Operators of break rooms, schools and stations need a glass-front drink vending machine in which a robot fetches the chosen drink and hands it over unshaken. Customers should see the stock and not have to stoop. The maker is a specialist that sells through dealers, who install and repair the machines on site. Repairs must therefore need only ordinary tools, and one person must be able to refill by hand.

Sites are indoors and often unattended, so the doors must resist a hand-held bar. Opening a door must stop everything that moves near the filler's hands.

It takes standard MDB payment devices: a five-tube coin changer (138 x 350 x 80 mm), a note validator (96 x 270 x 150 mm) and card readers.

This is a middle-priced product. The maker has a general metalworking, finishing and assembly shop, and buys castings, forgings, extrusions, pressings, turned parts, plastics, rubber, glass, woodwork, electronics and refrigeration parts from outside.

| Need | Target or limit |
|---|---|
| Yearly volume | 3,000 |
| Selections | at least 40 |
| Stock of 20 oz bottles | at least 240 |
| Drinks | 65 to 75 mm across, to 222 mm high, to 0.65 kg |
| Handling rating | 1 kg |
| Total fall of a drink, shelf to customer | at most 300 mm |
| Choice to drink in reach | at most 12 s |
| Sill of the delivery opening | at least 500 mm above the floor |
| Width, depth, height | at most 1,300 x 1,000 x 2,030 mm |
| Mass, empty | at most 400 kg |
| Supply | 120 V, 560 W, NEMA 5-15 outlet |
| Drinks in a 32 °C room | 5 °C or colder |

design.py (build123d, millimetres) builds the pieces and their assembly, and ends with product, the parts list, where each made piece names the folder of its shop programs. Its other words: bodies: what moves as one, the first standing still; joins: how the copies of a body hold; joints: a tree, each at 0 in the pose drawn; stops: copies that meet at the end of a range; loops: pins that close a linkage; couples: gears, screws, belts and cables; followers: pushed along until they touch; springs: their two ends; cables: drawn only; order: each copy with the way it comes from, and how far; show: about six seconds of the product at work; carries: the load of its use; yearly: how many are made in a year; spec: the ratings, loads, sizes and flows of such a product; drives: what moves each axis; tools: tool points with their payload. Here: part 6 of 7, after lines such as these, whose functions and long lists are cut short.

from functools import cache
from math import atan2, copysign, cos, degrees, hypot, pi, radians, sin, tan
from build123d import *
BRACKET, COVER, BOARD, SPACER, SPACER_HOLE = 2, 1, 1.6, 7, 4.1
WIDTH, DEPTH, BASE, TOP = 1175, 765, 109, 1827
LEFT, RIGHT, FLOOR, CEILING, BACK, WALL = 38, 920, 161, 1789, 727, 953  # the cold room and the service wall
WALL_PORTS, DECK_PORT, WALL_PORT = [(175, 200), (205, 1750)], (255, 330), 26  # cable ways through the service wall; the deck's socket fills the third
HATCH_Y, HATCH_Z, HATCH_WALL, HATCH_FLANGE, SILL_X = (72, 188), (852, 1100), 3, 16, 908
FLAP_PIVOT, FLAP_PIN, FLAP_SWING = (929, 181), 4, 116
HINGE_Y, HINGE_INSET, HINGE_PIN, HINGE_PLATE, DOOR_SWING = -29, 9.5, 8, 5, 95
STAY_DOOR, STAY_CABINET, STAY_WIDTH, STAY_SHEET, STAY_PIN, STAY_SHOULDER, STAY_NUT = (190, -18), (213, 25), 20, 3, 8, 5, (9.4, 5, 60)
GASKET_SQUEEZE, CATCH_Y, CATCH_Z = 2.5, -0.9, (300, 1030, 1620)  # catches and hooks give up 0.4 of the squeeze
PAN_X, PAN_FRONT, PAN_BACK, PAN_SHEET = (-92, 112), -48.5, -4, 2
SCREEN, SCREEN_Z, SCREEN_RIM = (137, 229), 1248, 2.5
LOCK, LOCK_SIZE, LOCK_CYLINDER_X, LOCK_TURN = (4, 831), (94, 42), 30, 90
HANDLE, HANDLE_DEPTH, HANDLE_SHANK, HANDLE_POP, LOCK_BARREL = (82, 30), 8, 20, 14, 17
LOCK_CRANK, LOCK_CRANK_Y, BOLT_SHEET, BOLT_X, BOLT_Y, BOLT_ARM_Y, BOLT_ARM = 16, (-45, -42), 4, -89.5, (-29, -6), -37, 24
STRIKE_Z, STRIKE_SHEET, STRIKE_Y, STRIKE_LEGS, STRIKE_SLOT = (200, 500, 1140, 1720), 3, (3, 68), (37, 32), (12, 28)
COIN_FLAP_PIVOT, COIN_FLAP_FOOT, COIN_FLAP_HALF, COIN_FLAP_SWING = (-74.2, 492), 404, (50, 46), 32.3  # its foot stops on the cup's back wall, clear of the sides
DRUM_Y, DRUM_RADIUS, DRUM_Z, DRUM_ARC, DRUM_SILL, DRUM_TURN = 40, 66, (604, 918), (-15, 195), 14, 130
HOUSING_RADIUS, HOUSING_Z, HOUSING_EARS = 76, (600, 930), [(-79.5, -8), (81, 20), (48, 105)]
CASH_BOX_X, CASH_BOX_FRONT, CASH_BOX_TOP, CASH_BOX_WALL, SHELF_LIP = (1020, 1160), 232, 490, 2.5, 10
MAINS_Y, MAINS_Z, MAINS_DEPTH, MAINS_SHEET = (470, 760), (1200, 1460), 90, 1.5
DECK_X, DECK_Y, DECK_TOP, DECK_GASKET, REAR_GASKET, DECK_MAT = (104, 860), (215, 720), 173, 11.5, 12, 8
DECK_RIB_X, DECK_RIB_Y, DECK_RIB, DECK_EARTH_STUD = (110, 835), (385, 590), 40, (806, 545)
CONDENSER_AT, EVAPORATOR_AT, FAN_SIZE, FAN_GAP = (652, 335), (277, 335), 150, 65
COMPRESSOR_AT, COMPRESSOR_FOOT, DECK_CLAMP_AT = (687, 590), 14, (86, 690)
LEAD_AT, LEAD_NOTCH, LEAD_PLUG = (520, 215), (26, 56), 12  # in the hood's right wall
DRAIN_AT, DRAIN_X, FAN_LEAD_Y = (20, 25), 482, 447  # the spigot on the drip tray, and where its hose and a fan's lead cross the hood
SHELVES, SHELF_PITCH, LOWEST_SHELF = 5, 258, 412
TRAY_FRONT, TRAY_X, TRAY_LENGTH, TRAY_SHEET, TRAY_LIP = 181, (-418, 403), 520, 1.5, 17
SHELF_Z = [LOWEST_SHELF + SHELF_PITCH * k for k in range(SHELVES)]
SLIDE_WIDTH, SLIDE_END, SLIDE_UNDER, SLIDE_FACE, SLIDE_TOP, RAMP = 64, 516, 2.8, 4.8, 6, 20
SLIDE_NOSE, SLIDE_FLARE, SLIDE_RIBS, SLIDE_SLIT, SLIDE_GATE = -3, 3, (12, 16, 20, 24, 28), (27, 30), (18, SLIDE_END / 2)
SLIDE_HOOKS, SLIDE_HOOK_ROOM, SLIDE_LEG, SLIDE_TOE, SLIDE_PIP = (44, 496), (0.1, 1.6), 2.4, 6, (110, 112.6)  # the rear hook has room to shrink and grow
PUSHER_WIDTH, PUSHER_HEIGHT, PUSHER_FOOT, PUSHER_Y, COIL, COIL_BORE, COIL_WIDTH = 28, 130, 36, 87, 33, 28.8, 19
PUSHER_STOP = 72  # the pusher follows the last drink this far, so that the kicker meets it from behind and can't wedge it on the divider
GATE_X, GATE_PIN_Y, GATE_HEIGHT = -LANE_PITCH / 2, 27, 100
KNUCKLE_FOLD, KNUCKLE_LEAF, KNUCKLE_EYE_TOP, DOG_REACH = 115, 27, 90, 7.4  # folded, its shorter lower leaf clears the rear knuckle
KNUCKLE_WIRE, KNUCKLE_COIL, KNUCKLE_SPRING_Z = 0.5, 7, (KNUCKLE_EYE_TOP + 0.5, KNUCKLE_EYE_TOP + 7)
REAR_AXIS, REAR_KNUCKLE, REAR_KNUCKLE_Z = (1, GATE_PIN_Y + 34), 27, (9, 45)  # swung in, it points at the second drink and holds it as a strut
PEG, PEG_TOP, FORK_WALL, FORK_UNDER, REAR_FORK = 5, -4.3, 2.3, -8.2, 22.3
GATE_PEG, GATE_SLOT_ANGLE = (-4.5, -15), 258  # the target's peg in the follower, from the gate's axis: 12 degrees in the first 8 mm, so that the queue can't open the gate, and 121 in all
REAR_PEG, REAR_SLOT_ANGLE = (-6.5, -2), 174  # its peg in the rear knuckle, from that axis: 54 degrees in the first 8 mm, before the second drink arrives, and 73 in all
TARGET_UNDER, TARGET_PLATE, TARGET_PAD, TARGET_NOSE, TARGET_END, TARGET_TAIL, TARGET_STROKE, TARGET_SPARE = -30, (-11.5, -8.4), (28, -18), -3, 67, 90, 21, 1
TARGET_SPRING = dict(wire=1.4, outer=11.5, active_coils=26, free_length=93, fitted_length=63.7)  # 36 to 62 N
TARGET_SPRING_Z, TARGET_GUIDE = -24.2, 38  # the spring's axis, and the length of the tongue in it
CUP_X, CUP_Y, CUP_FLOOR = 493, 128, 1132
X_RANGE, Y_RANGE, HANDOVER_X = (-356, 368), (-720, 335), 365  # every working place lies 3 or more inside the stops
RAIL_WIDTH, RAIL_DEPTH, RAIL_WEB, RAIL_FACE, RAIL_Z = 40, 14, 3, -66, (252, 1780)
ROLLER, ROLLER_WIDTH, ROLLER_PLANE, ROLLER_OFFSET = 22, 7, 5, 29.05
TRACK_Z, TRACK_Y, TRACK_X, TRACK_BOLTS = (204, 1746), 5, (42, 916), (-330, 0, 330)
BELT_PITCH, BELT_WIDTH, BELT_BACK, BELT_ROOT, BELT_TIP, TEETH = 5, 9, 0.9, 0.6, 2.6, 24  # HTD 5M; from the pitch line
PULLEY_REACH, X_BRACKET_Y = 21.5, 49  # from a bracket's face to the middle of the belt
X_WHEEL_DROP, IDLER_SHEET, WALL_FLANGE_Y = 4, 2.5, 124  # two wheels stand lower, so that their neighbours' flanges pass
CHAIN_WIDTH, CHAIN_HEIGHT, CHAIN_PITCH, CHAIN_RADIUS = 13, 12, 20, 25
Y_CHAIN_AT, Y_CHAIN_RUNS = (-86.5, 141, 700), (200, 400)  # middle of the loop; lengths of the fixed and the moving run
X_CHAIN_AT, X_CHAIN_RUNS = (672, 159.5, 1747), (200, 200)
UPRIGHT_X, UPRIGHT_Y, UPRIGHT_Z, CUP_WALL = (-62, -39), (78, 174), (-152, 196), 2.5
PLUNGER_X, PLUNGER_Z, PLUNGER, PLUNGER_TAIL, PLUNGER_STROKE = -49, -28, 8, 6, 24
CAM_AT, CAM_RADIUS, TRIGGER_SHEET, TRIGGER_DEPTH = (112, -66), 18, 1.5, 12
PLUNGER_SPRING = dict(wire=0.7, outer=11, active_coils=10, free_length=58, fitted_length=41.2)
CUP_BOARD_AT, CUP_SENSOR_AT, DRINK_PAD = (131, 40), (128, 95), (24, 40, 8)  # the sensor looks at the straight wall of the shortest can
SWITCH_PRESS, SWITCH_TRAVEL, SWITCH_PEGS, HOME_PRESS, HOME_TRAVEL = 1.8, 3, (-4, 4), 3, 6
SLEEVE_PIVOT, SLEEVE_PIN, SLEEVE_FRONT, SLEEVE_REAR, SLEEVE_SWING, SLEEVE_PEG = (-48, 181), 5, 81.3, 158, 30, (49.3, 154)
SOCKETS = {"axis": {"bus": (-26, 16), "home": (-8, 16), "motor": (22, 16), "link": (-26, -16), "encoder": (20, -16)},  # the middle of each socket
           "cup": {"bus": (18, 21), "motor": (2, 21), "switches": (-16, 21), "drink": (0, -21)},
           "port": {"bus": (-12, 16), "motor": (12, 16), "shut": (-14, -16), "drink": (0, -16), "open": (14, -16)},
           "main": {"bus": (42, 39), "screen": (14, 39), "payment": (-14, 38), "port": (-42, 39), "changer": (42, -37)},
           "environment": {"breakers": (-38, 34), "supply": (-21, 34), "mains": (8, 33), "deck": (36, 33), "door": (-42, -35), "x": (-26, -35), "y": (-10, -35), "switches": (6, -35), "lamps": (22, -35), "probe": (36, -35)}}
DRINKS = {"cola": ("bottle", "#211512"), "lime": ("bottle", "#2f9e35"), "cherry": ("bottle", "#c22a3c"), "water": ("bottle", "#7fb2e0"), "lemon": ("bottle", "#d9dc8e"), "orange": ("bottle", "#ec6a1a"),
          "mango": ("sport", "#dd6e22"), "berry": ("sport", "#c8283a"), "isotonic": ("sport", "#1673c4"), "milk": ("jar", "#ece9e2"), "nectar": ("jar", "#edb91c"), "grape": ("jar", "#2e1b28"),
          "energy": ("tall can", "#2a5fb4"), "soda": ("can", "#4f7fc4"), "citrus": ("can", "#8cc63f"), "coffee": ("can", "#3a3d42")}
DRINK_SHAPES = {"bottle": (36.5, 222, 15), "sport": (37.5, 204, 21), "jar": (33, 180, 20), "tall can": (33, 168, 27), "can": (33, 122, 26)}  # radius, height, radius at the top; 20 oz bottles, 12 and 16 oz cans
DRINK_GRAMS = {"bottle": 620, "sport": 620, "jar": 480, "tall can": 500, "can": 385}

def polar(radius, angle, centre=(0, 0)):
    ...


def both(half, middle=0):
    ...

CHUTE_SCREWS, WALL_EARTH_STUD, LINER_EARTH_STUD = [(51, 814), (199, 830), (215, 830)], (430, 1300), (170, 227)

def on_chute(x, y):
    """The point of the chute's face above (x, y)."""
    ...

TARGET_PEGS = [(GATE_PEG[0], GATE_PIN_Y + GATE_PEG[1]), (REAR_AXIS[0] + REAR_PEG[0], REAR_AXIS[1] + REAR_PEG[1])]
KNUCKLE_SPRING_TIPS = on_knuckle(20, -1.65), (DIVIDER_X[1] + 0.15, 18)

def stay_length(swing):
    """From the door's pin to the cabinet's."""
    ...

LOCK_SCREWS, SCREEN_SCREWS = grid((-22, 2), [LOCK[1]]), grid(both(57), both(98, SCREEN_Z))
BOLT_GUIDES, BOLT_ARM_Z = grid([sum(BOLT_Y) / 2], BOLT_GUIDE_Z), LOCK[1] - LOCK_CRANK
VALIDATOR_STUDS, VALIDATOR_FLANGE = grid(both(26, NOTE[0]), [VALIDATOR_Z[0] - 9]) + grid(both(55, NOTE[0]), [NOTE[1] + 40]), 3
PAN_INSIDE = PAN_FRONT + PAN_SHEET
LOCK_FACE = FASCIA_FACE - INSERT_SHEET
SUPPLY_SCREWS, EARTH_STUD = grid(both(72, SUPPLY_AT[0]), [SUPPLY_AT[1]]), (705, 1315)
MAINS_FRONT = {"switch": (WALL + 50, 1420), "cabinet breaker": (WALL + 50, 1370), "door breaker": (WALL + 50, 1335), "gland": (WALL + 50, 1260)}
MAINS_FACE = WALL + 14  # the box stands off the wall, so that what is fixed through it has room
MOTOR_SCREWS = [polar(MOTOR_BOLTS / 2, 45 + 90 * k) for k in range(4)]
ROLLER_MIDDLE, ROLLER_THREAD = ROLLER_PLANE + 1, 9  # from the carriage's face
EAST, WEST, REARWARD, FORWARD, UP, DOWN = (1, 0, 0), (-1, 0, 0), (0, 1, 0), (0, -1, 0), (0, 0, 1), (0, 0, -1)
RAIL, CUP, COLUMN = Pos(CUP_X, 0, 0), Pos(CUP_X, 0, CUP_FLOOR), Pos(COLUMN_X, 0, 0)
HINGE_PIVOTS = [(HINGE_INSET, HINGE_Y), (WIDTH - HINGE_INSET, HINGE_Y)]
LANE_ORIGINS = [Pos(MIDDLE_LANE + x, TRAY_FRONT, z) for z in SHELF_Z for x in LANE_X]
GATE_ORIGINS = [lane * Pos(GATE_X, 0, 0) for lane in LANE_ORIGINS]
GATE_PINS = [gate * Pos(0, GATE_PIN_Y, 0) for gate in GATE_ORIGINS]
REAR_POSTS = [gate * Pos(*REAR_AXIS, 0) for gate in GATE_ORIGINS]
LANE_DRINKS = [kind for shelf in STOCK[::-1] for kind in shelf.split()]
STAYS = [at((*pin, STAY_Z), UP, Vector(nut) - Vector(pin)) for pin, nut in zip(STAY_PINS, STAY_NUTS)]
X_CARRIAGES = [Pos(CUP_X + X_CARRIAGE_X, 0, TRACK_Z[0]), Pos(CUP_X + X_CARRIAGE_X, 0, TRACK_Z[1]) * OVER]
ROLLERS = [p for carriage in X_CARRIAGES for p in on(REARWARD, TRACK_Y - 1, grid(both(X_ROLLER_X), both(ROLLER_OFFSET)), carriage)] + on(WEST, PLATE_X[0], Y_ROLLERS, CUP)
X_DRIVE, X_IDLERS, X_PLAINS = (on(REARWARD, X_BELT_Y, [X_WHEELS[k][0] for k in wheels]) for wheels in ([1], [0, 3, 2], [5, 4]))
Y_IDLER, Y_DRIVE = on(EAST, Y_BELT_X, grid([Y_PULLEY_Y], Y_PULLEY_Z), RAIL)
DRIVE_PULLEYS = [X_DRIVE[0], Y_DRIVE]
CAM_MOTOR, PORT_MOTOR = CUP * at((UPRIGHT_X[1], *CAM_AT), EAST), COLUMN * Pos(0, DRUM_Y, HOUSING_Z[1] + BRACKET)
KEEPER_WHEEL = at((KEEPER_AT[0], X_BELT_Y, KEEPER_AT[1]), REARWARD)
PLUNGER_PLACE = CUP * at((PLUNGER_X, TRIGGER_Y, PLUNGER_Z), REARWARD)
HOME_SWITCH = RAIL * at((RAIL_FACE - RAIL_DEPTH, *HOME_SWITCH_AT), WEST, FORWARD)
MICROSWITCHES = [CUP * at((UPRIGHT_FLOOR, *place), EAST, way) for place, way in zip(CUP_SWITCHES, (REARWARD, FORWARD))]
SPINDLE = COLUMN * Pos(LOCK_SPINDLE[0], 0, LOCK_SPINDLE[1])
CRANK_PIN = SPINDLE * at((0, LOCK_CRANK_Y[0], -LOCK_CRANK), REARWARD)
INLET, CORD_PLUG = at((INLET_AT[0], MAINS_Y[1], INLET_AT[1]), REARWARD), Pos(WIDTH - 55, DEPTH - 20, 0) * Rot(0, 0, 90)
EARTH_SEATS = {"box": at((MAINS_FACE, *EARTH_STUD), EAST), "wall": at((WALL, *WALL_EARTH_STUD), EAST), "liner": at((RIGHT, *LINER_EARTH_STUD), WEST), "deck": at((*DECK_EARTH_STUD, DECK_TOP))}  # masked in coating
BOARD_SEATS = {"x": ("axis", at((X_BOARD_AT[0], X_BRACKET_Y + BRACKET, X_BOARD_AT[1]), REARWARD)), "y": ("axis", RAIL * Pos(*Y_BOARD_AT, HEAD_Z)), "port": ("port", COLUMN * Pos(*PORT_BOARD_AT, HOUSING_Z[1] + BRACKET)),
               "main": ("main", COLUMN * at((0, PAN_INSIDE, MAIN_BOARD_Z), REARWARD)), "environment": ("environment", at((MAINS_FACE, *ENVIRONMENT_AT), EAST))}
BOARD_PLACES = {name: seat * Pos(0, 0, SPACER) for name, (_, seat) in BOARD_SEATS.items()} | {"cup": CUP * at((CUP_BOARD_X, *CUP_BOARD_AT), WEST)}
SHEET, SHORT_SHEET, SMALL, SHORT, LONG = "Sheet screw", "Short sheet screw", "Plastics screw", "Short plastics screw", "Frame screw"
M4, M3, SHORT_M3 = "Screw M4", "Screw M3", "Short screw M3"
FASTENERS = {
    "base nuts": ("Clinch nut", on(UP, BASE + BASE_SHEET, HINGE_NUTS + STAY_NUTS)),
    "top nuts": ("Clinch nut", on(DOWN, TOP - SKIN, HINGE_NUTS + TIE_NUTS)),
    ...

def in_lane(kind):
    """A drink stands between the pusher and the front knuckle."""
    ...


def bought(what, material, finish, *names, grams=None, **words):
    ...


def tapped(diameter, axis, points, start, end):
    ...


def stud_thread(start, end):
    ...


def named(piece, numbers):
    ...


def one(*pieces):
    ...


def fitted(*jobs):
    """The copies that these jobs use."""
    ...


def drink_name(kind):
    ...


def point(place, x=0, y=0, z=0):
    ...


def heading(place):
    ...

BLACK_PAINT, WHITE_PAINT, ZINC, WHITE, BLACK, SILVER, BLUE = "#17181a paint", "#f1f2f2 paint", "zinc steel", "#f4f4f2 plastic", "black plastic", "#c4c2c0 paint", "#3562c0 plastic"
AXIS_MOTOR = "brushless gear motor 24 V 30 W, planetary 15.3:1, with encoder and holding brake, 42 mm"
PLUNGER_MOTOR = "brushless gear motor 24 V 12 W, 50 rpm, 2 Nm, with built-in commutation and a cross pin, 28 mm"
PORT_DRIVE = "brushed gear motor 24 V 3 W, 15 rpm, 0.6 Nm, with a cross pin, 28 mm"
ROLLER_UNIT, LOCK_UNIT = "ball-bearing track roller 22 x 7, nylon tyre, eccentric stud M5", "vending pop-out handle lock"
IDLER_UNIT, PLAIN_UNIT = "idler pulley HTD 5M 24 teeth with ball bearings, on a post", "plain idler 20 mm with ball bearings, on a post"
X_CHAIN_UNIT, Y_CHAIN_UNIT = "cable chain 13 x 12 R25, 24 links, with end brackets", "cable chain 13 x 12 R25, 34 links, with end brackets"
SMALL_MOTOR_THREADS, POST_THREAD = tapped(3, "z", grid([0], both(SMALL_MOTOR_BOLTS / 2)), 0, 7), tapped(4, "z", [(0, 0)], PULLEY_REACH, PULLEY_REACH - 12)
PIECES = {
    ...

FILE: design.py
    **bought(AXIS_MOTOR, "steel", "blackened steel", "Axis motor", grams=720, threads=tapped(4, "z", MOTOR_SCREWS, 0, 9)),
    **bought(AXIS_MOTOR, "steel", "steel", "Axis motor shaft"),
    **bought(PLUNGER_MOTOR, "steel", "steel", "Plunger motor", grams=210, threads=SMALL_MOTOR_THREADS),
    **bought(PLUNGER_MOTOR, "steel", "steel", "Plunger motor shaft"),
    **bought(PORT_DRIVE, "steel", "steel", "Port motor", grams=150, threads=SMALL_MOTOR_THREADS),
    **bought(PORT_DRIVE, "steel", "steel", "Port motor shaft"),
    **bought("timing pulley HTD 5M 24 teeth, bore 8", "aluminium", "#1b1b1d paint", "Drive pulley", threads=tapped(4, "y", [(0, 10.5)], 10, 4)),
    **bought(IDLER_UNIT, "PA6", BLACK, "Idler wheel"),
    **bought(IDLER_UNIT, "steel", ZINC, "Idler stud", threads=POST_THREAD),
    **bought(IDLER_UNIT, "steel", ZINC, "Tension stud", threads=stud_thread(PULLEY_REACH + IDLER_SHEET - 0.3, PULLEY_REACH + IDLER_SHEET + 5)),
    **bought(PLAIN_UNIT, "PA6", BLACK, "Plain wheel"),
    **bought(PLAIN_UNIT, "steel", ZINC, "Plain stud", threads=POST_THREAD),
    **bought("toothed lock washer DIN 6797 A4.3", "steel", ZINC, "Toothed washer"),
    **bought("flat knurled thumb nut M5 with a serrated face", "steel", ZINC, "Thumb nut", threads=tapped(5, "z", [(0, 0)], 0, 5)),
    **bought(ROLLER_UNIT, "PA6", WHITE, "Roller tyre"),
    **bought(ROLLER_UNIT, "steel", ZINC, "Roller stud", threads=stud_thread(0, -ROLLER_THREAD)),
    **bought("endless timing belt HTD 5M-9, 6.5 m", "rubber", "black rubber", "X belt"),
    **bought("timing belt HTD 5M-9, 3.1 m", "rubber", "black rubber", "Y belt"),
    **bought(X_CHAIN_UNIT, "PA6", BLACK, "X chain", "X chain end"),
    **bought(Y_CHAIN_UNIT, "PA6", BLACK, "Y chain", "Y chain end"),
    **bought("plunger limit switch 24 V 1 A", "PA6", BLACK, "Home switch", "Home button"),
    **bought("snap-in plunger switch 24 V 0.1 A, 3 mm travel", "PA6", BLACK, "Plunger switch", "Switch button"),
    **bought("potted optical proximity sensor 5 V", "PA6", BLACK, "Cup drink sensor"),
    **bought("snap-in Hall sensor 5 V", "PA6", BLACK, "Hall sensor"),
    **bought("flat reed switch 24 V 0.1 A", "PA6", BLACK, "Reed switch"),
    **bought("snap-in optical time-of-flight sensor 5 V, 20 to 400 mm, with a switching output", "PA6", BLACK, "Port drink sensor"),
    **bought("touchscreen module 9 inch, 24 V 6 W", "glass", "#dfe9ee plastic", "Touchscreen", grams=800, threads=tapped(4, "y", [(x, z - SCREEN_Z) for x, z in SCREEN_SCREWS], PAN_FRONT, PAN_FRONT - 10)),
    **bought("swipe card reader, MDB 24 V 1 W", "ABS", BLACK, "Card reader", grams=140),
    **bought("contactless card reader, MDB 24 V 2 W", "ABS", BLACK, "Tap reader", grams=130),
    **bought("note validator with stacker, MDB 24 V 10 W", "ABS", BLACK, "Note validator", grams=1800),
    **bought("five-tube coin changer with coin return motor, MDB 24 V 10 W", "ABS", "#55585c plastic", "Coin changer", grams=2600),
    **bought(LOCK_UNIT, "zinc", "#141416 paint", "Lock body", grams=300, threads=tapped(4, "y", LOCK_SCREWS, PAN_FRONT, PAN_FRONT - 10)),
    **bought(LOCK_UNIT, "zinc", "#141416 paint", "Lock handle"),
    **bought(LOCK_UNIT, "brass", "chrome", "Lock cylinder"),
    **bought(LOCK_UNIT, "steel", ZINC, "Lock spindle", threads=tapped(4, "y", [(0, 0)], LOCK_CRANK_Y[1] - 0.2, LOCK_CRANK_Y[1] - 11)),
    **bought("enclosed power supply 100-240 V AC to 24 V DC, 150 W", "aluminium", "aluminium", "Power supply", grams=480),
    **bought("two-pole rocker switch 250 V 16 A", "PA6", BLACK, "Main switch"),
    **bought("push-to-reset circuit breaker 3 A", "PA6", BLACK, "Breaker"),
    **bought("mains inlet IEC 60320 C14 with fuse 10 A", "PA6", BLACK, "Mains inlet"),
    **bought("angled cord connector IEC 60320 C13, 125 V 13 A", "PVC", BLACK, "Cord socket"),
    **bought("GFCI plug NEMA 5-15P, 120 V 15 A, trips at 5 mA", "PC", BLACK, "Cord plug", grams=130),
    **bought("door interlock switch 24 V 3 A, long plunger that pulls out for service", "PA6", WHITE, "Door switch"),
    **bought("door interlock switch 24 V 3 A, short plunger that pulls out for service", "PA6", WHITE, "Glass door switch"),
    **{name: {"bought": size} for name, size in {
        SHEET: "TAPPING 4.2x13", SHORT_SHEET: "TAPPING 4.2x9.5", LONG: "TAPPING 4.8x32", SMALL: "TAPPING 2.9x9.5", SHORT: "TAPPING 2.9x6.5", M4: "ISO7045 M4x8", M3: "ISO7045 M3x8", SHORT_M3: "ISO7045 M3x5",
        "Deck bolt": "ISO4017 M6x20", "Short bolt": "ISO4017 M6x12", "Stop screw": "ISO4017 M4x10", "Set screw": "ISO4026 M4x5", "Track screw": "ISO10642 M4x20", "Nut M4": "ISO4032 M4", "Leg nut": "ISO4032 M12",
        "Lock nut M4": "ISO10511 M4", "Lock nut M5": "ISO7040 M5", "Washer M4": "ISO7089 M4", "Earth stud": "STUD M4x12", "Clinch stud": "STUD M4x12", "Clinch nut": "CLINCH M6", "Clinch nut M4": "CLINCH M4",
        "Plunger clip": "DIN6799 5", "Magnet": "MAGNET 6x3", "Home magnet": "MAGNET 10x5", "Bumper": "FOOT 12x7"}.items()},
}
for kind, (shape, colour) in DRINKS.items():
    PIECES |= bought(f"{drink_name(kind).lower()}, full", "aluminium" if "can" in shape else "PET", f"{colour} plastic", drink_name(kind), grams=DRINK_GRAMS[shape], prop=True)

# What moves. Lanes count from the lowest shelf, left to right.
LANE_NUMBERS = range(1, len(LANE_ORIGINS) + 1)
DRINK_COPIES = [f"{drink_name(kind)}-{LANE_DRINKS[:k + 1].count(kind)}" for k, kind in enumerate(LANE_DRINKS)]
IDLERS = dict(zip(named("Idler wheel", 4) + named("Plain wheel", 2) + one("Keeper wheel"), X_IDLERS + [Y_IDLER] + X_PLAINS + [KEEPER_WHEEL]))
SOLD = 45
DOOR_FRAME = one("Door stile", "Latch stile") + named("Door rail", 2)
PULLEY_TURN = 360 / (TEETH * BELT_PITCH)  # degrees a millimetre
UNLOCKED = {"handle": HANDLE_POP, "lock": LOCK_TURN}

BODIES = {
    "cabinet": one("Base panel"),
    "rail": one("Y rail", "Rail foot", "Rail head", "Rail cover", "Motor cover", "Home switch", "Home magnet", "Y belt", "Y chain", "X chain end") + named("X carriage", 2) + named("Belt bracket", 2) + named("Roller stud", 8) + named("Belt clamp", 2) + named("Buffer", 2)
            + ["Axis motor-1", "Idler stud-2", "Axis board-2"] + fitted("lower clamp", "upper clamp", "lower rollers", "upper rollers", "lower carriage nuts", "upper carriage nuts", "lower bracket nuts", "upper bracket nuts", "rail foot", "rail head", "foot studs", "head studs")
            + fitted("rail", "y stop", "y stop nut", "rail bush", "rail cover", "motor cover", "y motor", "x chain end", "y chain", "home switch", "y spacers"),
    "cup": one("Y carriage", "Belt spring", "Cup plate", "Cam bush", "Cup upright", "Cup base", "Sleeve pin", "Plunger motor", "Cup drink sensor", "Reed switch", "Cup board", "Y chain end") + named("Plunger switch", 2)
           + named("Roller stud", range(9, 13)) + named("Belt clamp", (3, 4)) + fitted("cup", "y rollers", "cup bush", "y clamps", "cup plate", "cup base", "cup board", "cam motor", "y chain end", "belt spring"),
    "cam": one("Cam", "Plunger motor shaft"),
    "plunger": one("Plunger", "Plunger clip", "Trigger"),
    "sleeve": one("Sleeve", "Drink pad"),
    "home button": one("Home button"), "back button": ["Switch button-1"], "out button": ["Switch button-2"],
    "x pulley": one("X motor shaft", "Drive pulley") + fitted("x pulley"),
    "y pulley": ["Axis motor shaft-1", "Drive pulley-2"] + fitted("y pulley"),
    "flap": one("Discharge flap"),
    "glass door": one("Glass", "Glazing", "Door border", "Door gasket", "Stay nut") + DOOR_FRAME + named("Door catch", len(CATCH_Z)) + fitted("door frame", "catches", "glass door stay"),
    "service door": one("Service pan", "Upper fascia", "Lower fascia", "Fascia insert", "Swipe bezel", "Note bezel", "Coin bezel", "Coin throat", "Coin cup", "Coin tray", "Touchscreen", "Card reader", "Tap reader", "Note validator", "Lock body",
                        "Door guard", "Port housing", "Port plate", "Port motor", "Port drink sensor", "Port board", "Main board") + named("Hall sensor", 2)
                    + fitted("fascia", "port housing", "port plate", "reader studs", "readers", "validator studs", "validator", "screen and lock", "guide nuts", "bolt guides", "port motor", "port spacers", "main spacers", "door nut", "service door stay"),
    "lock": one("Lock spindle", "Lock crank", "Crank pin") + fitted("crank washer", "crank"),
    "handle": one("Lock handle", "Lock cylinder"),
    "bolt": one("Lock bolt"),
    "left stay": ["Stay-1"], "right stay": ["Stay-2"],
    "coin flap": one("Coin flap"),
    "port": one("Port drum", "Port funnel", "Drum cap", "Port motor shaft", "Magnet", "Landing pad"),
    **{wheel.lower(): [wheel] for wheel in IDLERS},
    **{f"roller {k}": [f"Roller tyre-{k}"] for k in range(1, len(ROLLERS) + 1)},
}


def joint(name, kind, on_body, place, axis, travel=None, **words):
    return {"name": name, "type": kind, "on": on_body, "moves": name, "at": point(place), "axis": list(axis), **({"range": list(travel)} if travel else {}), **words}


JOINTS = [
    joint("x", "slide", "cabinet", X_CARRIAGES[0] * Pos(0, TRACK_Y + ROLLER_PLANE, 0), EAST, X_RANGE, moves="rail"),
    joint("y", "slide", "rail", CUP * Pos(RAIL_FACE - ROLLER_PLANE, CUP_Y, 0), UP, Y_RANGE, moves="cup"),
    joint("cam", "hinge", "cup", CAM_MOTOR, WEST),
    joint("plunger", "slide", "cup", PLUNGER_PLACE, REARWARD, (0, PLUNGER_STROKE)),
    joint("sleeve", "hinge", "cup", CUP * Pos(SLEEVE_PIVOT[0], SLEEVE_FRONT, SLEEVE_PIVOT[1]), FORWARD, (0, SLEEVE_SWING)),
    joint("home button", "slide", "rail", HOME_SWITCH * Pos(0, 14, 14), EAST, (0, HOME_TRAVEL)),
    joint("back button", "slide", "cup", MICROSWITCHES[0] * Pos(5, 0, -7), FORWARD, (-SWITCH_PRESS, SWITCH_TRAVEL - SWITCH_PRESS)),
    joint("out button", "slide", "cup", MICROSWITCHES[1] * Pos(5, 0, -7), REARWARD, (0, SWITCH_TRAVEL)),
    joint("flap", "hinge", "cabinet", Pos(*FLAP_PIVOT, HATCH_Z[0]), UP, (0, FLAP_SWING)),
    joint("x pulley", "hinge", "cabinet", DRIVE_PULLEYS[0], REARWARD),
    joint("y pulley", "hinge", "rail", DRIVE_PULLEYS[1], EAST),
    joint("service door", "hinge", "cabinet", Pos(*HINGE_PIVOTS[1], BASE), UP, (0, DOOR_SWING), after=UNLOCKED, holds_by="hand"),
    joint("glass door", "hinge", "cabinet", Pos(*HINGE_PIVOTS[0], BASE), DOWN, (0, DOOR_SWING), after=UNLOCKED | {"service door": 90}, holds_by="hand"),
    joint("lock", "hinge", "service door", SPINDLE * Pos(0, PAN_FRONT, 0), REARWARD, (0, LOCK_TURN), after={"handle": HANDLE_POP}, holds_by=one("Lock body", "Lock spindle")),
    joint("handle", "slide", "lock", SPINDLE * Pos(0, LOCK_FACE + 20, 0), FORWARD, (0, HANDLE_POP), holds_by=one("Lock body", "Lock handle")),
    joint("bolt", "slide", "service door", COLUMN * Pos(BOLT_X + BOLT_SHEET / 2, sum(BOLT_Y) / 2, BOLT_ARM_Z), UP),
    joint("left stay", "hinge", "glass door", STAYS[0], UP),
    joint("right stay", "hinge", "service door", STAYS[1], UP),
    joint("coin flap", "hinge", "service door", COLUMN * Pos(0, *COIN_FLAP_PIVOT), EAST, (0, COIN_FLAP_SWING), holds_by="hand"),
    joint("port", "hinge", "service door", PORT_MOTOR, UP, (-DRUM_TURN, 0)),
    *[joint(wheel.lower(), "hinge", "rail" if place is Y_IDLER else "cabinet", place, heading(place)) for wheel, place in IDLERS.items()],
    *[joint(f"roller {k}", "hinge", "rail" if k <= 8 else "cup", place * Pos(0, 0, ROLLER_MIDDLE), heading(place)) for k, place in enumerate(ROLLERS, 1)],
]
STOPS = [{"joint": name, "at": value, "between": pair} for name, value, pair in (
    ("x", X_RANGE[0], ["Rail cover-1", "Wall bumper-1"]), ("x", X_RANGE[1], ["Rail foot-1", "Bumper-1"]), ("y", Y_RANGE[0], ["Y carriage-1", "Buffer-1"]), ("y", Y_RANGE[1], ["Y carriage-1", "Buffer-2"]),
    ("glass door", DOOR_SWING, ["Stay-1", fitted("stay guides")[0]]), ("service door", DOOR_SWING, ["Stay-2", fitted("stay guides")[1]]), ("coin flap", COIN_FLAP_SWING, one("Coin flap", "Coin cup")))]
COUPLES = [
    {"follows": "x pulley", "drive": "x", "ratio": PULLEY_TURN, "between": ["Drive pulley-1", "Belt clamp-1"], "belt": "X belt-1"},
    {"follows": "y pulley", "drive": "y", "ratio": PULLEY_TURN, "between": ["Drive pulley-2", "Belt clamp-3"], "belt": "Y belt-1"},
    {"follows": "idler wheel-4", "drive": "y pulley", "between": ["Idler wheel-4", "Drive pulley-2"], "belt": "Y belt-1"},
    *[{"follows": wheel.lower(), "drive": "x pulley", "between": [wheel, "Drive pulley-1"], "belt": "X belt-1", "crossed": "Idler" not in wheel} for wheel, place in IDLERS.items() if place is not Y_IDLER],
    *[{"follows": f"roller {k}", "drive": "x" if k <= 8 else "y", "between": [f"Roller tyre-{k}", ("X track-1", "X track-2", "Y rail-1")[(k - 1) // 4]], "friction": True} for k in range(1, len(ROLLERS) + 1)],
]
FOLLOWERS = [
    {"joint": "plunger", "between": one("Trigger", "Cam"), "toward": -1},
    {"joint": "home button", "between": one("Home button", "Left liner"), "toward": -1},
    {"joint": "back button", "between": one("Switch button", "Trigger"), "toward": -1},
    {"joint": "out button", "between": ["Switch button-2", "Trigger-1"], "toward": -1},
    {"joint": "sleeve", "between": one("Sleeve", "Discharge lip"), "toward": -1},
    {"joint": "flap", "between": one("Discharge flap", "Sleeve"), "toward": -1},
]
SPRINGS = [
    {"copy": "Plunger spring-1", "from": ["plunger", point(PLUNGER_PLACE, z=TRIGGER_DEPTH)], "to": ["cup", point(PLUNGER_PLACE, z=TRIGGER_DEPTH + PLUNGER_SPRING["fitted_length"])]},
    {"copy": "Flap spring-1", "from": ["flap", point(Pos(*FLAP_PIVOT, HATCH_Z[1] - 11), -3.6, -22, 0.5)], "to": ["cabinet", point(Pos(*FLAP_PIVOT, HATCH_Z[1] - 11), 20, 6.8, 6.6)]},
]
LOOPS = [
    {"between": ["bolt", "lock"], "type": "slot", "at": point(CRANK_PIN, z=BOLT_ARM_Y + BOLT_SHEET / 2 - LOCK_CRANK_Y[0]), "axis": list(REARWARD), "along": list(EAST)},
    *[{"between": [name, "cabinet"], "type": "slot", "at": point(stay, stay_length(0), 0, STAY_SHEET / 2), "axis": list(UP), "along": list(stay.x_axis.direction)} for name, stay in zip(("left stay", "right stay"), STAYS)],
]
for k, lane, gate, pin, post in zip(LANE_NUMBERS, LANE_ORIGINS, GATE_ORIGINS, GATE_PINS, REAR_POSTS):
    BODIES |= {f"pusher {k}": [f"Pusher-{k}"], f"target {k}": [f"Gate target-{k}"], f"gate {k}": [f"Kicker-{k}", f"Drive pin-{k}", f"Gate follower-{k}"],
               f"front knuckle {k}": [f"Gate knuckles-{k}"], f"rear knuckle {k}": [f"Rear knuckle-{k}"]}
    JOINTS += [joint(f"pusher {k}", "slide", "cabinet", lane * Pos(0, PUSHER_Y, SLIDE_TOP), REARWARD, (PUSHER_STOP - PUSHER_Y, TRAY_LENGTH - PUSHER_FOOT - PUSHER_Y)),
               joint(f"target {k}", "slide", "cabinet", gate * Pos(0, GATE_PIN_Y, sum(TARGET_PLATE) / 2), REARWARD, (0, TARGET_STROKE + TARGET_SPARE)),
               joint(f"gate {k}", "hinge", "cabinet", pin, DOWN),
               joint(f"front knuckle {k}", "hinge", f"gate {k}", pin * Pos(0, 0, KNUCKLE_EYE_TOP - 10), DOWN, (-KNUCKLE_FOLD, 0)),
               joint(f"rear knuckle {k}", "hinge", "cabinet", post * Pos(0, 0, REAR_KNUCKLE_Z[0]), DOWN)]
    FOLLOWERS += [{"joint": f"front knuckle {k}", "between": [f"Gate knuckles-{k}", f"Kicker-{k}"], "toward": 1}]  # its spring lays it on the kicker's dog
    LOOPS += [{"between": [f"{name} {k}", f"target {k}"], "type": "slot", "at": point(gate, *peg, (FORK_UNDER + PEG_TOP) / 2), "axis": list(UP), "along": list(Vector(polar(1, angle)))}
              for name, peg, angle in zip(("gate", "rear knuckle"), TARGET_PEGS, (GATE_SLOT_ANGLE, REAR_SLOT_ANGLE))]
    SPRINGS += [{"copy": f"Target spring-{k}", "from": [f"target {k}", point(gate, 0, TARGET_END, TARGET_SPRING_Z)], "to": ["cabinet", point(gate, 0, TARGET_END + TARGET_SPRING["fitted_length"], TARGET_SPRING_Z)]},
                {"copy": f"Knuckle spring-{k}", "from": [f"front knuckle {k}", point(pin, *KNUCKLE_SPRING_TIPS[0], KNUCKLE_SPRING_Z[0])], "to": ["cabinet", point(pin, *KNUCKLE_SPRING_TIPS[1], KNUCKLE_SPRING_Z[1])]},
                {"copy": f"Pusher spring-{k}", "from": ["cabinet", point(lane, 0, SLIDE_SLIT[1], SLIDE_FACE)], "to": [f"pusher {k}", point(lane, 0, PUSHER_Y + 2.5, SLIDE_FACE + COIL / 2)]}]
SOLD_AT = LANE_ORIGINS[SOLD - 1] * in_lane(LANE_DRINKS[SOLD - 1])
SOLD_TRAVEL = int(SOLD_AT.position.Y - DRINK_SHAPES[DRINKS[LANE_DRINKS[SOLD - 1]][0]][0] - SLEEVE_FRONT - CUP_WALL - DRINK_PAD[2])  # as far as the cup's pad
BODIES["sold drink"] = [DRINK_COPIES[SOLD - 1]]
JOINTS += [joint("sold drink", "slide", "cabinet", SOLD_AT, FORWARD, (0, SOLD_TRAVEL), loose=True)]


def joined(how, piece, *others):
    return [[piece, other, how] for other in others]


CLINCHED = {"base nuts": "Base panel-1", "top nuts": "Top panel-1", "deck nut": "Liner floor-1", "compressor nuts": "Deck pan-1", "door nut": "Service pan-1", "validator studs": "Service pan-1", "lower carriage nuts": "X carriage-1", "upper carriage nuts": "X carriage-2",
            "lower bracket nuts": "Belt bracket-1", "upper bracket nuts": "Belt bracket-2", "keeper nut": "Motor bracket-1", "motor bracket stud": "Motor bracket-1", "corner studs": "Corner bracket-1", "foot studs": "Rail foot-1", "head studs": "Rail head-1", "box stud": "Mains box-1", "wall stud": "Service wall-1",
            "liner stud": "Right liner-1", "deck stud": "Deck pan-1", "strike nuts": "Service wall-1", "guide nuts": "Service pan-1", "reader studs": "Service pan-1"}
BUSHED = {"rail bush": "Rail head-1", "cup bush": "Y carriage-1", "channel bush": "Chain channel-1"}
JOINS = [
    *joined("weld", "Base panel-1", *named("Side panel", 2), *named("Leg", 4), *one("Back panel", "Service wall")),
    *joined("weld", "Top panel-1", *named("Side panel", 2), *one("Back panel", "Service wall")),
    *joined("weld", "Back panel-1", *named("Side panel", 2), "Service wall-1"),
    *joined("weld", "Left liner-1", *one("Liner floor", "Liner ceiling", "Liner back")),
    *joined("weld", "Right liner-1", *one("Liner floor", "Liner ceiling", "Liner back")),

    *[[strip, liner, "glue"] for strip, liner in zip(named("Side thermal break", 2) + named("End thermal break", 2), one("Left liner", "Right liner", "Liner floor", "Liner ceiling"))],
    *[join for part in one("Coin panel", "Chute rail") + named("Mains rail", 2) for join in joined("weld", part, "Service wall-1", "Side panel-2")], *joined("weld", "Side panel-2", "Chute bracket-1"),
    *joined("weld", "Service pan-1", "Door guard-1"), *joined("weld", "Deck pan-1", *named("Deck rib", len(DECK_RIB_Y))),
    *[[leg, nut, "weld"] for leg, nut in zip(named("Leg", 4), named("Leg nut", 4))],
    *[[tray, stiffener, "weld"] for tray, stiffener in zip(named("Tray", SHELVES), named("Tray stiffener", SHELVES))],
    *joined("glue", "Insulation-1", *one("Left liner", "Right liner", "Liner floor", "Liner ceiling", "Liner back", "Base panel", "Top panel", "Side panel", "Back panel", "Service wall")),
    *[join for job, sheet in CLINCHED.items() for join in joined("press", sheet, *fitted(job))],
    *[join for job, sheet in BUSHED.items() for join in joined("press", sheet, *fitted(job))],
    *joined("press", "Service wall-1", *named("Grommet", len(WALL_PORTS))),
    *joined("glue", "Left liner-1", *one("Lamp", "Wall bumper")), *joined("glue", "Belt cover-1", "Lamp-2", "Bumper-1"),
    *joined("press", "Discharge frame-1", "Flap pin-1"),
    *joined("glue", "Deck pan-1", *one("Deck gasket", "Deck mat", "Lead plug", "Condensate pan")), *joined("glue", "Liner back-1", "Rear gasket-1"), *joined("rests", "Wicks-1", "Condensate pan-1"),
    *joined("rests", "Deck hood-1", "Deck pan-1"), *joined("glue", "Grille bracket-2", "Temperature probe-1"),
    # The tubes are brazed with a torch
    *joined("solder", "Discharge tube-1", *one("Compressor", "Condenser")), *joined("solder", "Liquid tube-1", *one("Condenser", "Evaporator")), *joined("solder", "Suction tube-1", *one("Evaporator", "Compressor")),
    *joined("press", "Y rail-1", *named("Buffer", 2)), *joined("glue", "Rail foot-1", "Home magnet-1"),
    *joined("press", "Cup upright-1", "Sleeve pin-1"), *joined("snap", "Cup upright-1", *named("Plunger switch", 2)), *joined("glue", "Cup upright-1", *one("Reed switch", "Cup drink sensor")), *joined("glue", "Sleeve-1", "Drink pad-1"),
    *joined("press", "Cup plate-1", "Cam bush-1"), *joined("press", "Cam-1", "Plunger motor shaft-1"), *joined("snap", "Plunger-1", "Plunger clip-1"),
    *[[plate, pin, "press"] for plate, pin in zip(named("Hinge plate", 4), named("Hinge pin", 4))],
    *joined("press", "Lock crank-1", "Crank pin-1"),
    *joined("glue", "Glass-1", *one("Door border", "Glazing")), *joined("glue", "Glazing-1", *DOOR_FRAME), *joined("glue", "Door gasket-1", *DOOR_FRAME),
    *joined("glue", "Fascia insert-1", *one("Upper fascia", "Lower fascia", "Swipe bezel", "Note bezel", "Coin bezel")), *joined("glue", "Coin cup-1", *one("Lower fascia", "Coin tray")), *joined("glue", "Upper fascia-1", "Coin throat-1"),
    *joined("glue", "Drum cap-1", "Port drum-1", "Magnet-1"), *joined("glue", "Port drum-1", *one("Port funnel", "Landing pad")), *joined("press", "Drum cap-1", "Port motor shaft-1"),
    *joined("snap", "Port plate-1", *named("Hall sensor", 2), "Port drink sensor-1"),
    *joined("rests", "Cash box-1", "Coin panel-1"), *joined("press", "Mains inlet-1", "Cord socket-1"),
    *joined("snap", "Mains box-1", *one("Main switch", "Mains inlet", "Harness bush"), *named("Breaker", 2)), *joined("snap", "Switch bracket-1", *one("Door switch", "Glass door switch")),
]
for name, board, carrier in (("x", "Axis board-1", "Motor bracket-1"), ("y", "Axis board-2", "Rail head-1"), ("port", "Port board-1", "Port plate-1"), ("main", "Main board-1", "Service pan-1"), ("environment", "Environment board-1", "Mains box-1")):
    JOINS += joined("snap", board, *fitted(f"{name} spacers")) + joined("snap", carrier, *fitted(f"{name} spacers"))
SHELF_LANES = [[k for k, lane in zip(LANE_NUMBERS, LANE_ORIGINS) if round(lane.position.Z) == z] for z in SHELF_Z]
for shelf, lanes in enumerate(SHELF_LANES, 1):
    JOINS += joined("snap", f"Tray-{shelf}", *named("Slide", lanes), *named("Gearbox", lanes), *named("Gate frame", lanes + [len(LANE_ORIGINS) + shelf]))
for k, drink in zip(LANE_NUMBERS, DRINK_COPIES):
    JOINS += joined("press", f"Drive pin-{k}", f"Gate follower-{k}") + joined("rests", drink, f"Slide-{k}") * (k != SOLD)


# Order of assembly.
OUT, OVER_TRACK = [0, -DEPTH, 0], [0, 0, 98]
OVER_DECK, PAST_PROBE = [[0, -50, 0], [0, 0, 230], [100, 0, 0], OUT], [[0, 0, 20], [0, -10, 0], [0, 0, 78]]


def put(names, way=None, travel=None, **words):
    """One step; a bare name means the piece's first copy."""
    names = [name if name[0] == "@" or name[-1].isdigit() else f"{name}-1" for name in ([names] if isinstance(names, str) else names)]
    return [{"put": names, **({"from": list(way), "travel": travel} if way else {}), **words}]


def fasten(*jobs, travel=15, then=()):
    """The small parts of these jobs, each along its own axis; then: the rest of their way out."""
    steps = []
    for job in jobs:
        ways = {}
        for name, place in zip(fitted(job), FASTENERS[job][1]):
            ways.setdefault(tuple(heading(place)), []).append(name)
        for way, names in ways.items():
            steps += put(names, path=[[travel * c for c in way], *then]) if then else put(names, way, travel)
    return steps


def unit(name, *steps, way=None, travel=None, **words):
    """What is built on a bench and then put in as one."""
    return [{"group": name, "steps": sum(steps, [])}] + put(f"@{name}", way, travel, **words)


def board_on_spacers(name, board):
    return fasten(f"{name} spacers", travel=8) + put(board, heading(BOARD_PLACES[name]), 8)


def studs(job):
    """Clinch studs go in from the sheet's far face."""
    return put(fitted(job), [-c for c in heading(FASTENERS[job][1][0])], 15)


def rollers(name, numbers, way):
    return [step for k in numbers for step in put([f"Roller stud-{k}", f"Roller tyre-{k}"], way, 12)] + fasten(f"{name} rollers", travel=10)


def shelf_steps(shelf, lanes):
    return unit(f"shelf {shelf}", put(f"Tray-{shelf}"), put(f"Tray stiffener-{shelf}", DOWN, 30), put(named("Gate follower", lanes), DOWN, 40), put(named("Drive pin", lanes), UP, 55),
                put(named("Kicker", lanes), UP, 65), put(named("Gate knuckles", lanes), UP, 100), put(named("Knuckle spring", lanes), UP, 20),
                put(named("Gate frame", lanes + [len(LANE_ORIGINS) + shelf]), path=[[0, 0, 6.2], [-11, 0, 0], [0, 0, 140]]), fasten(f"dividers {shelf}"), put(named("Rear knuckle", lanes), DOWN, 95),
                put(named("Gate target", lanes), DOWN, 40), put(named("Target spring", lanes), REARWARD, 40), put(named("Gearbox", lanes), DOWN, 40),
                put(named("Slide", lanes), path=[[0, -SLIDE_TOE - 0.2, 0], [0, 0, 4.6], [0, -TRAY_LENGTH, 0]]), put(named("Pusher", lanes), REARWARD, 470), put(named("Pusher spring", lanes), in_place="threaded"),
                put([DRINK_COPIES[k - 1] for k in lanes], UP, 135), path=[[0, -20, 0], [0, 0, 4], OUT])


def x_beam_steps(end, k):
    carriage = unit(f"{end} carriage", put(f"X carriage-{k}"), fasten(f"{end} carriage nuts", travel=8, then=[[60, 0, 0]]), rollers(end, range(4 * k - 3, 4 * k + 1), REARWARD), way=WEST, travel=480)
    return unit(f"{end} beam", put(f"X beam-{k}"), put(f"X track-{k}", FORWARD, 10), fasten(f"{end} track", f"{end} track nuts", travel=22), carriage, way=FORWARD, travel=60) + fasten(f"{end} beam", travel=85, then=[OUT])


def belt_bracket_steps(end, k, rise):
    return unit(f"{end} belt bracket", put(f"Belt bracket-{k}"), fasten(f"{end} bracket nuts", travel=8, then=[[60, 0, 0]]), put(f"Belt clamp-{k}", FORWARD, 25), fasten(f"{end} clamp"),
                path=[[0, BELT_WIDTH + 1.2, 0], [110, 0, 0], [0, 0, rise], OUT])


def idler_steps(k):
    return unit(f"tensioner {k}", put(f"Idler bracket-{k}"), put([f"Tension stud-{k}", f"Idler wheel-{k}"], FORWARD, 10), put(f"Thumb nut-{k}", REARWARD, 8), way=FORWARD, travel=90)


CUP_STEPS = unit(
    "cup", put("Cup upright"), put(["Plunger motor", "Plunger motor shaft"], EAST, 20), fasten("cam motor", travel=25), put("Cup base", EAST, 60), fasten("cup base"),
    put(named("Plunger switch", 2) + named("Switch button", 2) + ["Cup drink sensor", "Reed switch"], WEST, 25), put("Cup board", WEST, 20), fasten("cup board", travel=20),
    put(["Trigger"], WEST, 25), put("Plunger spring", WEST, 25), put("Plunger", REARWARD, 100), put("Plunger clip", WEST, 20), put("Cam", WEST, 20),
    unit("cup plate", put("Cup plate"), put("Cam bush", EAST, 5), way=WEST, travel=10), fasten("cup plate"),
    unit("y carriage", put("Y carriage"), rollers("y", range(9, 13), WEST), way=WEST, travel=12), fasten("cup", "cup bush"), put(named("Belt clamp", (3, 4)), WEST, 30), fasten("y clamps"),
    put("Belt spring", WEST, 30), fasten("belt spring"), unit("sleeve", put("Sleeve"), put("Drink pad", REARWARD, 80), way=EAST, travel=100), put("Sleeve pin", FORWARD, 50), way=UP, travel=780)
ORDER = sum([
    put("Base panel"), fasten("base nuts", travel=30),
    *[unit(f"leg {k}", put(f"Leg-{k}"), put(f"Leg nut-{k}", UP, 95), put(f"Leveller-{k}", DOWN, 40), way=DOWN, travel=10) for k in range(1, 5)],
    put("Side panel-1", WEST, 30), unit("wall", put("Service wall"), studs("wall stud"), fasten("strike nuts", travel=30), way=UP, travel=1720), put(["Coin panel", "Chute rail"], EAST, 225),
    put(named("Mains rail", 2), EAST, 225), put("Side panel-2", EAST, 30), put("Chute bracket", path=[[-30, 0, 0], OUT]),
    unit("top", put("Top panel"), fasten("top nuts", travel=30), way=UP, travel=30), put("Back panel", REARWARD, 10),
    # Shell and liner are welded and coated apart; a jig holds the liner in the shell while the foam rises.
    unit("liner", put("Liner floor"), fasten("deck nut", travel=50), put("Liner back", REARWARD, 10), put("Liner ceiling", FORWARD, 730), put("Left liner", WEST, 25), put("Right liner", EAST, 25), studs("liner stud"),
         put(named("Side thermal break", 2), FORWARD, 30), put(named("End thermal break", 2), FORWARD, 30), way=FORWARD, travel=740), put("Insulation", in_place="poured"),
    put(named("Grommet", len(WALL_PORTS)), EAST, 40), put("Deck socket", WEST, 45), fasten("deck socket", "liner washer", "liner earth"),
    put("Air duct", FORWARD, 710), fasten("duct"), put("Left tray support", EAST, 20), put("Right tray support", WEST, 20), fasten("supports", travel=75, then=[OUT]),
    put("Grille bracket-1", path=[[20, 0, 0], OUT]), put("Grille bracket-2", path=[[-20, 0, 0], OUT]), fasten("grille brackets", travel=75, then=[OUT]), put("Temperature probe", FORWARD, 200), put("Rear gasket", FORWARD, 730),
    unit("discharge", put("Discharge frame"), put("Discharge flap", EAST, 35), put("Flap spring", EAST, 35), put("Flap pin", UP, 270), path=[[-40, 0, 0], OUT]), fasten("discharge frame"),
    put("Discharge lip", FORWARD, 90), fasten("lip"),
    unit("channel", put("Chain channel"), fasten("channel bush"), way=FORWARD, travel=200), fasten("chain channel", travel=95, then=[OUT]),
    unit("x drive", put("Motor bracket"), studs("motor bracket stud"), fasten("keeper nut"), put(["X motor", "X motor shaft"], REARWARD, 35), fasten("x motor"), put("Drive pulley-1", FORWARD, 25), fasten("x pulley"), put(["Plain stud-1", "Plain wheel-1"], FORWARD, 12),
         unit("keeper", put("Keeper spring"), put("Keeper wheel", FORWARD, 12), way=DOWN, travel=30), fasten("keeper"), board_on_spacers("x", "Axis board-1"), way=FORWARD, travel=170),
    unit("corner", put("Corner bracket"), studs("corner studs"), put(["Idler stud-1", "Idler wheel-3"], FORWARD, 12), put(["Plain stud-2", "Plain wheel-2"], FORWARD, 12), way=FORWARD, travel=130),
    idler_steps(1), idler_steps(2), fasten("lower brackets", "upper brackets", travel=100, then=[OUT]), fasten("wall flanges", travel=200, then=[OUT]),
    put("X belt", in_place="threaded"), x_beam_steps("lower", 1), belt_bracket_steps("lower", 1, 100),  # the endless belt goes over the slack idlers before the beams are in
    unit("belt cover", put("Belt cover"), put("Lamp-2", REARWARD, 10), put("Bumper", WEST, 10), path=[[-50, 0, 0], [0, -60, 0]]), fasten("belt cover", travel=60, then=[OUT]), put(["Lamp-1", "Wall bumper"], EAST, 10),
    # Deck, grille, covers and shelves go in past the X axis, the way that they come out for service.
    unit("deck", put("Deck pan"), fasten("compressor nuts"), studs("deck stud"), put(named("Deck rib", len(DECK_RIB_Y)), DOWN, 15), put("Deck gasket", DOWN, 15), put("Deck mat", DOWN, 15), fasten("deck washer", "deck earth"),
         put(["Condenser", "Evaporator", "Compressor"] + named("Fan", 2), UP, 20), fasten("deck units"), fasten("compressor", travel=22),
         put(["Discharge tube", "Liquid tube", "Suction tube"], UP, 170), put("Condensate pan", REARWARD, 270), put(["Wicks", "Lead plug"], UP, 190), put("Deck hood", UP, 200), path=[[0, -31, 0], OVER_TRACK, OUT]),
    put("Deck spacer", path=OVER_DECK), put("Deck clamp", path=[[0, 0, 20], *OVER_DECK]), fasten("deck clamp", travel=25, then=OVER_DECK), fasten("deck", travel=100, then=[OUT]), put("Deck plug", path=[[-15, 0, 0], [0, 0, 120], [-40, 0, 0], OUT]),
    put("Return grille", path=[[0, -25, 0], OVER_TRACK, OUT]), fasten("grille", then=[OVER_TRACK, OUT]),
    put("Lower cover-1", path=[*PAST_PROBE, OUT]), put("Lower cover-2", path=[*PAST_PROBE, [-25, 0, 0], OUT]), fasten("lower covers", then=[OVER_TRACK, OUT]),
    *[shelf_steps(shelf, lanes) for shelf, lanes in enumerate(SHELF_LANES, 1)], fasten("trays", then=[OUT]),
    unit("rail", put("Y rail"), put("Buffer-1", EAST, 5), unit("foot", put("Rail foot"), studs("foot studs"), way=EAST, travel=15), put("Home magnet", UP, 8), CUP_STEPS, put("Buffer-2", EAST, 5), fasten("y stop", "y stop nut"),
         unit("head", put("Rail head"), studs("head studs"), way=EAST, travel=20), fasten("rail", "rail bush"), put(["Idler stud-2", "Idler wheel-4"], WEST, 12), board_on_spacers("y", "Axis board-2"), put(["Axis motor", "Axis motor shaft"], EAST, 35), fasten("y motor"), put("Drive pulley-2", WEST, 25), fasten("y pulley"),
         put("Y belt", in_place="threaded"), put(["Y chain", "Y chain end"], in_place="threaded"), fasten("y chain", "y chain end"), put(["Home switch", "Home button"], WEST, 10), fasten("home switch"),
         put("Rail cover", FORWARD, 100), fasten("rail cover", then=[OUT]), way=FORWARD, travel=180),
    fasten("rail foot"), x_beam_steps("upper", 2), belt_bracket_steps("upper", 2, -100), fasten("rail head", then=[OUT]),
    put("Motor cover", path=[[115, 0, 0], [0, 0, -100], OUT]), fasten("motor cover", travel=20, then=[OUT]), put(["X chain", "X chain end"], in_place="threaded"),
    fasten("x chain", travel=40, then=[OUT]), fasten("x chain end", travel=7, then=[[150, 0, 0], [0, 0, -80], OUT]),
    unit("mains box", put("Mains box"), studs("box stud"), put(["Main switch", "Harness bush"] + named("Breaker", 2), FORWARD, 40), put("Mains inlet", REARWARD, 25), put("Power supply", EAST, 90), fasten("supply", "box washer", "box earth"),
         board_on_spacers("environment", "Environment board-1"), put("Mains cover", EAST, 80), fasten("mains cover"), way=FORWARD, travel=770), fasten("mains box", "wall washer", "wall earth"),
    put(["Cord socket", "Cord plug"], REARWARD, 160),
    put("Return chute", path=[[0, 0, 10], OUT]), put("Coin chute", path=[[-10, 0, 60], OUT]), fasten("return chute", travel=40, then=[[-10, 0, 0], OUT]), fasten("coin chute", travel=120, then=[[-10, 0, 0], OUT]), put("Coin changer", FORWARD, 370), fasten("changer"),
    put("Cash box", path=[[0, 0, SHELF_LIP + 2], [0, -81, 0], [-15, 0, -100], OUT]),
    put("Discharge chute", path=[list(on_chute(SILL_X + 20, 0) - on_chute(SILL_X, 0)), [40, 0, 0], OUT]), fasten("chute", travel=120, then=[OUT]),
    unit("door switches", put("Switch bracket"), put(["Door switch", "Glass door switch"], FORWARD, 35), way=FORWARD, travel=50), fasten("switch bracket"),
    put(named("Lock strike", len(STRIKE_Z)), FORWARD, 80), fasten("strikes", travel=55, then=[OUT]),
    unit("glass door", put("Glass"), put("Door border", FORWARD, 5), unit("bottom rail", put("Door rail-1"), put("Stay nut", WEST, 230), way=DOWN, travel=40), put("Door rail-2", UP, 40), put("Door stile", WEST, 40), put("Latch stile", EAST, 40), fasten("door frame", travel=35),
         put("Glazing", in_place="poured"), put(named("Door catch", len(CATCH_Z)), EAST, 10), fasten("catches"), put("Door gasket", REARWARD, 5), way=FORWARD, travel=60),
    unit("service door", put("Service pan"), fasten("door nut", "guide nuts"), put("Door guard", WEST, 20), studs("validator studs"), studs("reader studs"), board_on_spacers("main", "Main board-1"),
         unit("fascia", put("Lower fascia"), put("Coin flap", REARWARD, 30), unit("coin cup", put("Coin cup"), put("Coin tray", FORWARD, 55), way=REARWARD, travel=35), way=FORWARD, travel=40), unit("upper fascia", put("Upper fascia"), put("Coin throat", REARWARD, 40), way=FORWARD, travel=50), fasten("fascia"),
         put("Fascia insert", FORWARD, 5), put(["Swipe bezel", "Note bezel", "Coin bezel"], FORWARD, 5), put("Touchscreen", FORWARD, 40), put(["Lock body", "Lock handle", "Lock cylinder", "Lock spindle"], FORWARD, 60), fasten("screen and lock"),
         put("Lock crank", REARWARD, 45), fasten("crank washer", "crank"), put("Crank pin", REARWARD, 45), put("Lock bolt", REARWARD, 45), fasten("bolt guides"),
         unit("port", put("Port plate"), put(["Port motor", "Port motor shaft"], UP, 20), fasten("port motor"), put(named("Hall sensor", 2) + ["Port drink sensor"], UP, 10),
              unit("drum", put("Drum cap"), put("Magnet", UP, 5), unit("bowl", put("Port drum"), put("Port funnel", UP, 320), put("Landing pad", UP, 320), way=DOWN, travel=5), way=DOWN, travel=15),
              put("Port housing", DOWN, 335), fasten("port housing"), way=REARWARD, travel=50),
         fasten("port plate"), board_on_spacers("port", "Port board-1"), put("Note validator", REARWARD, 80), fasten("validator"),
         put("Card reader", REARWARD, 180), put("Tap reader", path=[[0, 47, 0], [0, 0, 16], [55, 0, 0], [0, 160, 0]]), fasten("readers"), path=[[0, 0, LOCK_CRANK], [0, -200, 0]]),
    *[unit(f"hinge {k}", put(f"Hinge plate-{k}"), put(f"Hinge pin-{k}", inward, 6), way=outward, travel=20) for k, inward, outward in ((1, UP, DOWN), (2, UP, DOWN), (3, DOWN, UP), (4, DOWN, UP))],
    fasten("lower hinges", "upper hinges"), put(named("Stay", 2), DOWN, 10), fasten("glass door stay", "service door stay", "stay guides"),
    put(named("Wall bracket", 2), UP, 30), fasten("wall brackets"),  # on site, before a door is first opened
], [])


# Electrics.
#   Mains 120 V, 5 A: GFCI plug, cord, fused inlet, two-pole switch, then the power supply and the environment board, whose relays switch the compressor (350 W) and the two fans (20 W each) through the deck's plug.
#   The earth ends on its own stud, and leads run from there to the power supply and to a stud on the cabinet; from that to a stud in the liner, which carries shelves and picker,
#   and through the deck's plug to a stud in the deck's pan, from which the compressor and each fan have a lead.
#   24 V, 6.3 A from the power supply to the environment board. The board's converter and relay coils (0.1 A) have a fuse of their own ahead of the two 3 A thermal breakers, so that no trip stops the cooling.
#   Cabinet breaker: the picker alone. X and Y at their rated force, with the Y brake lifted, draw 2.75 A. Their starts are staggered, so that only one is at its limit: 3.95 A for 0.2 s. The plunger runs while they stand.
#   Door breaker: lamps 0.75 A, screen and controllers 0.4 A, payment devices 1 A, port 0.3 A. Validator and changer rest during a vend, so that the supply gives 5.7 A at the most.
#   Motor rails: a two-pole relay, 8 A a pole, feeds the X, Y and cup boards from the one breaker and the port board from the other. The switches of the service door and of the glass door lie in series with its coil (20 mA):
#   with either door open all four motors are dead, the Y brake closes and the rail can be pushed along by hand. With both plungers pulled out, the service menu jogs the axes. The first switch also signals service mode. There is no stop button.
#   5 V, 0.5 A from a converter on each board, for its controller and sensors. The boards share an RS-485 bus, which runs in their supply cables.
#   X and Y motors (1.3 A; a shunt and the driver's comparator hold them to 2.5 A), their encoders and the Y brake: one axis board each, on a 3 A plug of its own. The Y board is fed through the X chain.
#   The X home switch rides on the rail and goes to the Y board. The two axis boards are alike; on the X board the home and link sockets stay empty.
#   Plunger motor (0.75 A, 1.5 A peak), two plunger switches, Y home reed and drink sensor: cup board, fed from the Y board through the rail and the Y chain.
#   Port motor (0.3 A peak), two Hall sensors and drink sensor: port board, fed from the main board. Lamps and probe: environment board.
#   Screen and MDB: main board. One Mini-Fit Jr socket serves the changer; the other the validator, whose harness goes on to the swipe reader and from there to the tap reader.
def cable(diameter, *way, finish="black rubber"):
    """way: a body's name, then the corners that lie on it; each corner is rounded."""
    corners = []
    for item in way:
        if isinstance(item, str):
            body = item
        else:
            corners += [(body, Vector(p)) for p in (item if isinstance(item, list) else [item])]
    runs, through = [b[1] - a[1] for a, b in zip(corners, corners[1:])], []
    for k, (body, corner) in enumerate(corners):
        near = runs[max(k - 1, 0):k + 1]
        reach = min(3 * diameter, *(0.45 * run.length for run in near)) * (len(near) - 1)
        for run, side in zip(near, (-1, 1)):
            through.append([body, [round(c, 1) for c in corner + run.normalized() * side * reach], [round(c, 3) for c in run.normalized()]])
    return {"d": diameter, "finish": finish, "through": through}


def plug(board, socket, rise=24, shift=0, foot=0):
    """From a board's socket straight up."""
    u, v = SOCKETS["cup" if board == "cup" else BOARD_SEATS[board][0]][socket]
    return [point(BOARD_PLACES[board], u + shift, v, z) for z in (BOARD + foot, BOARD + rise)]


def twin(diameter, body, socket, pins, way, **words):
    """Two wires side by side, each from its own pin; socket: the board, the socket's name and the rise above it."""
    wires = [cable(diameter, body, plug(*socket, pin), way, **words) for pin in pins]
    for wire, side in zip(wires, both(0.4 * diameter)):
        wire["through"][3:] = [[body, [round(c + side * (1 - abs(d)), 1) for c, d in zip(spot, run)], run] for _, spot, run in wire["through"][3:]]
    return wires


def moved(frame, *points):
    return [point(frame, *p) for p in points]


def harness(socket, slot_in_bush, *way, diameter=5, shift=0, foot=0):
    """From the environment board out through the mains box's bush."""
    x, z = (middle + off for middle, off in zip(MAINS_FRONT["gland"], slot_in_bush))
    return cable(diameter, "cabinet", plug("environment", socket, x - MAINS_FACE - SPACER - BOARD, shift, foot), (x, MAINS_Y[0] + 30, z), *way)


BOX_X, RED, GREEN, GREY = MAINS_FRONT["switch"][0], "#b3261e rubber", "#4c9a2a rubber", "#8d9094 rubber"
(LOW_Y, LOW_Z), (HIGH_Y, HIGH_Z), (DECK_PORT_Y, DECK_PORT_Z) = *WALL_PORTS, DECK_PORT
CHAIN_LOW, CHAIN_HIGH = both(CHAIN_RADIUS, X_CHAIN_AT[2])
X_LOOP = [(X_CHAIN_AT[0] + u, X_CHAIN_AT[1], X_CHAIN_AT[2] + v) for u, v in (polar(CHAIN_RADIUS / cos(pi / 8), 45 * k - 67.5) for k in range(4))]
Y_LOOP = moved(RAIL, *[(Y_CHAIN_AT[0], Y_CHAIN_AT[1] + u, Y_CHAIN_AT[2] + v) for u, v in (polar(CHAIN_RADIUS / cos(pi / 8), 45 * k - 157.5) for k in range(4))])
CHAIN_FRONT, CHAIN_REAR = both(CHAIN_RADIUS, Y_CHAIN_AT[1])
BOX_EARTH, WALL_EARTH, LINER_EARTH, DECK_EARTH = (tuple(point(seat, z=9)) for seat in EARTH_SEATS.values())
DRAIN, TERMINAL_X, READER_BACK = (EVAPORATOR_AT[1] + DRAIN_AT[0], DECK_TOP + DRAIN_AT[1]), COMPRESSOR_AT[0] + 112, PAN_INSIDE + VALIDATOR_FLANGE
FAN_LEADS = [((x + 70, y + FAN_GAP + 24), run, rise) for (x, y), run, rise in ((CONDENSER_AT, FAN_LEAD_Y + 8, 24), (EVAPORATOR_AT, FAN_LEAD_Y, 14))]  # the corner of a fan's frame, and the line and height at which its leads come
PORT_TOP, COMMON_PIN = HOUSING_Z[1] + BRACKET, 3
CABLES = [
    cable(8, "cabinet", moved(INLET, (0, 45, 14.5), (0, 900, 14.5)), moved(CORD_PLUG, (30, 75, 150), (30, 75, 80), (0, 75, 16), (0, 45, 16))),
    cable(6, "cabinet", (BOX_X, 738, 1254), (BOX_X, 715, 1254), (1028, 690, 1254), (1028, 690, 1424), (1028, 530, 1424), (BOX_X + 4, 510, 1424), (BOX_X + 4, 486, 1424)),  # inlet to switch
    cable(2.5, "cabinet", (BOX_X - 6, 738, 1245), (BOX_X - 6, 705, 1245), (BOX_X - 6, *EARTH_STUD), BOX_EARTH, finish=GREEN),
    cable(2.5, "cabinet", BOX_EARTH, (1008, EARTH_STUD[0], EARTH_STUD[1] + 8), (1008, 700, 1434), (1008, 590, 1434), (MAINS_FACE + 14, 590, 1434), finish=GREEN),
    cable(2.5, "cabinet", BOX_EARTH, (992, EARTH_STUD[0] - 8, EARTH_STUD[1]), (992, 690, 1216), (992, 515, 1216), (992, 500, 1253), (992, 445, 1253), (980, *WALL_EARTH_STUD), WALL_EARTH, finish=GREEN),
    cable(2.5, "cabinet", WALL_EARTH, (978, 422, WALL_EARTH_STUD[1]), (978, 422, DECK_PORT_Z + 6), (978, DECK_PORT_Y, DECK_PORT_Z + 6), (WALL + 5, DECK_PORT_Y, DECK_PORT_Z + 6), finish=GREEN),
    cable(2.5, "cabinet", WALL_EARTH, (972, 414, WALL_EARTH_STUD[1]), (972, 414, LOW_Z + 5), (972, LOW_Y - 4, LOW_Z + 5), (LINER_EARTH[0], LOW_Y - 4, LOW_Z + 5), LINER_EARTH, finish=GREEN),
    cable(2.5, "cabinet", (RIGHT - 37, DECK_PORT_Y, DECK_PORT_Z - 5), (866, DECK_PORT_Y, DECK_PORT_Z - 5), (866, LEAD_AT[0], LEAD_AT[1] - 5), (DECK_EARTH[0], LEAD_AT[0], LEAD_AT[1] - 5), DECK_EARTH, finish=GREEN),
    cable(2.5, "cabinet", DECK_EARTH, (814, 560, 190), (814, 610, 235), (TERMINAL_X, 610, 235), finish=GREEN),
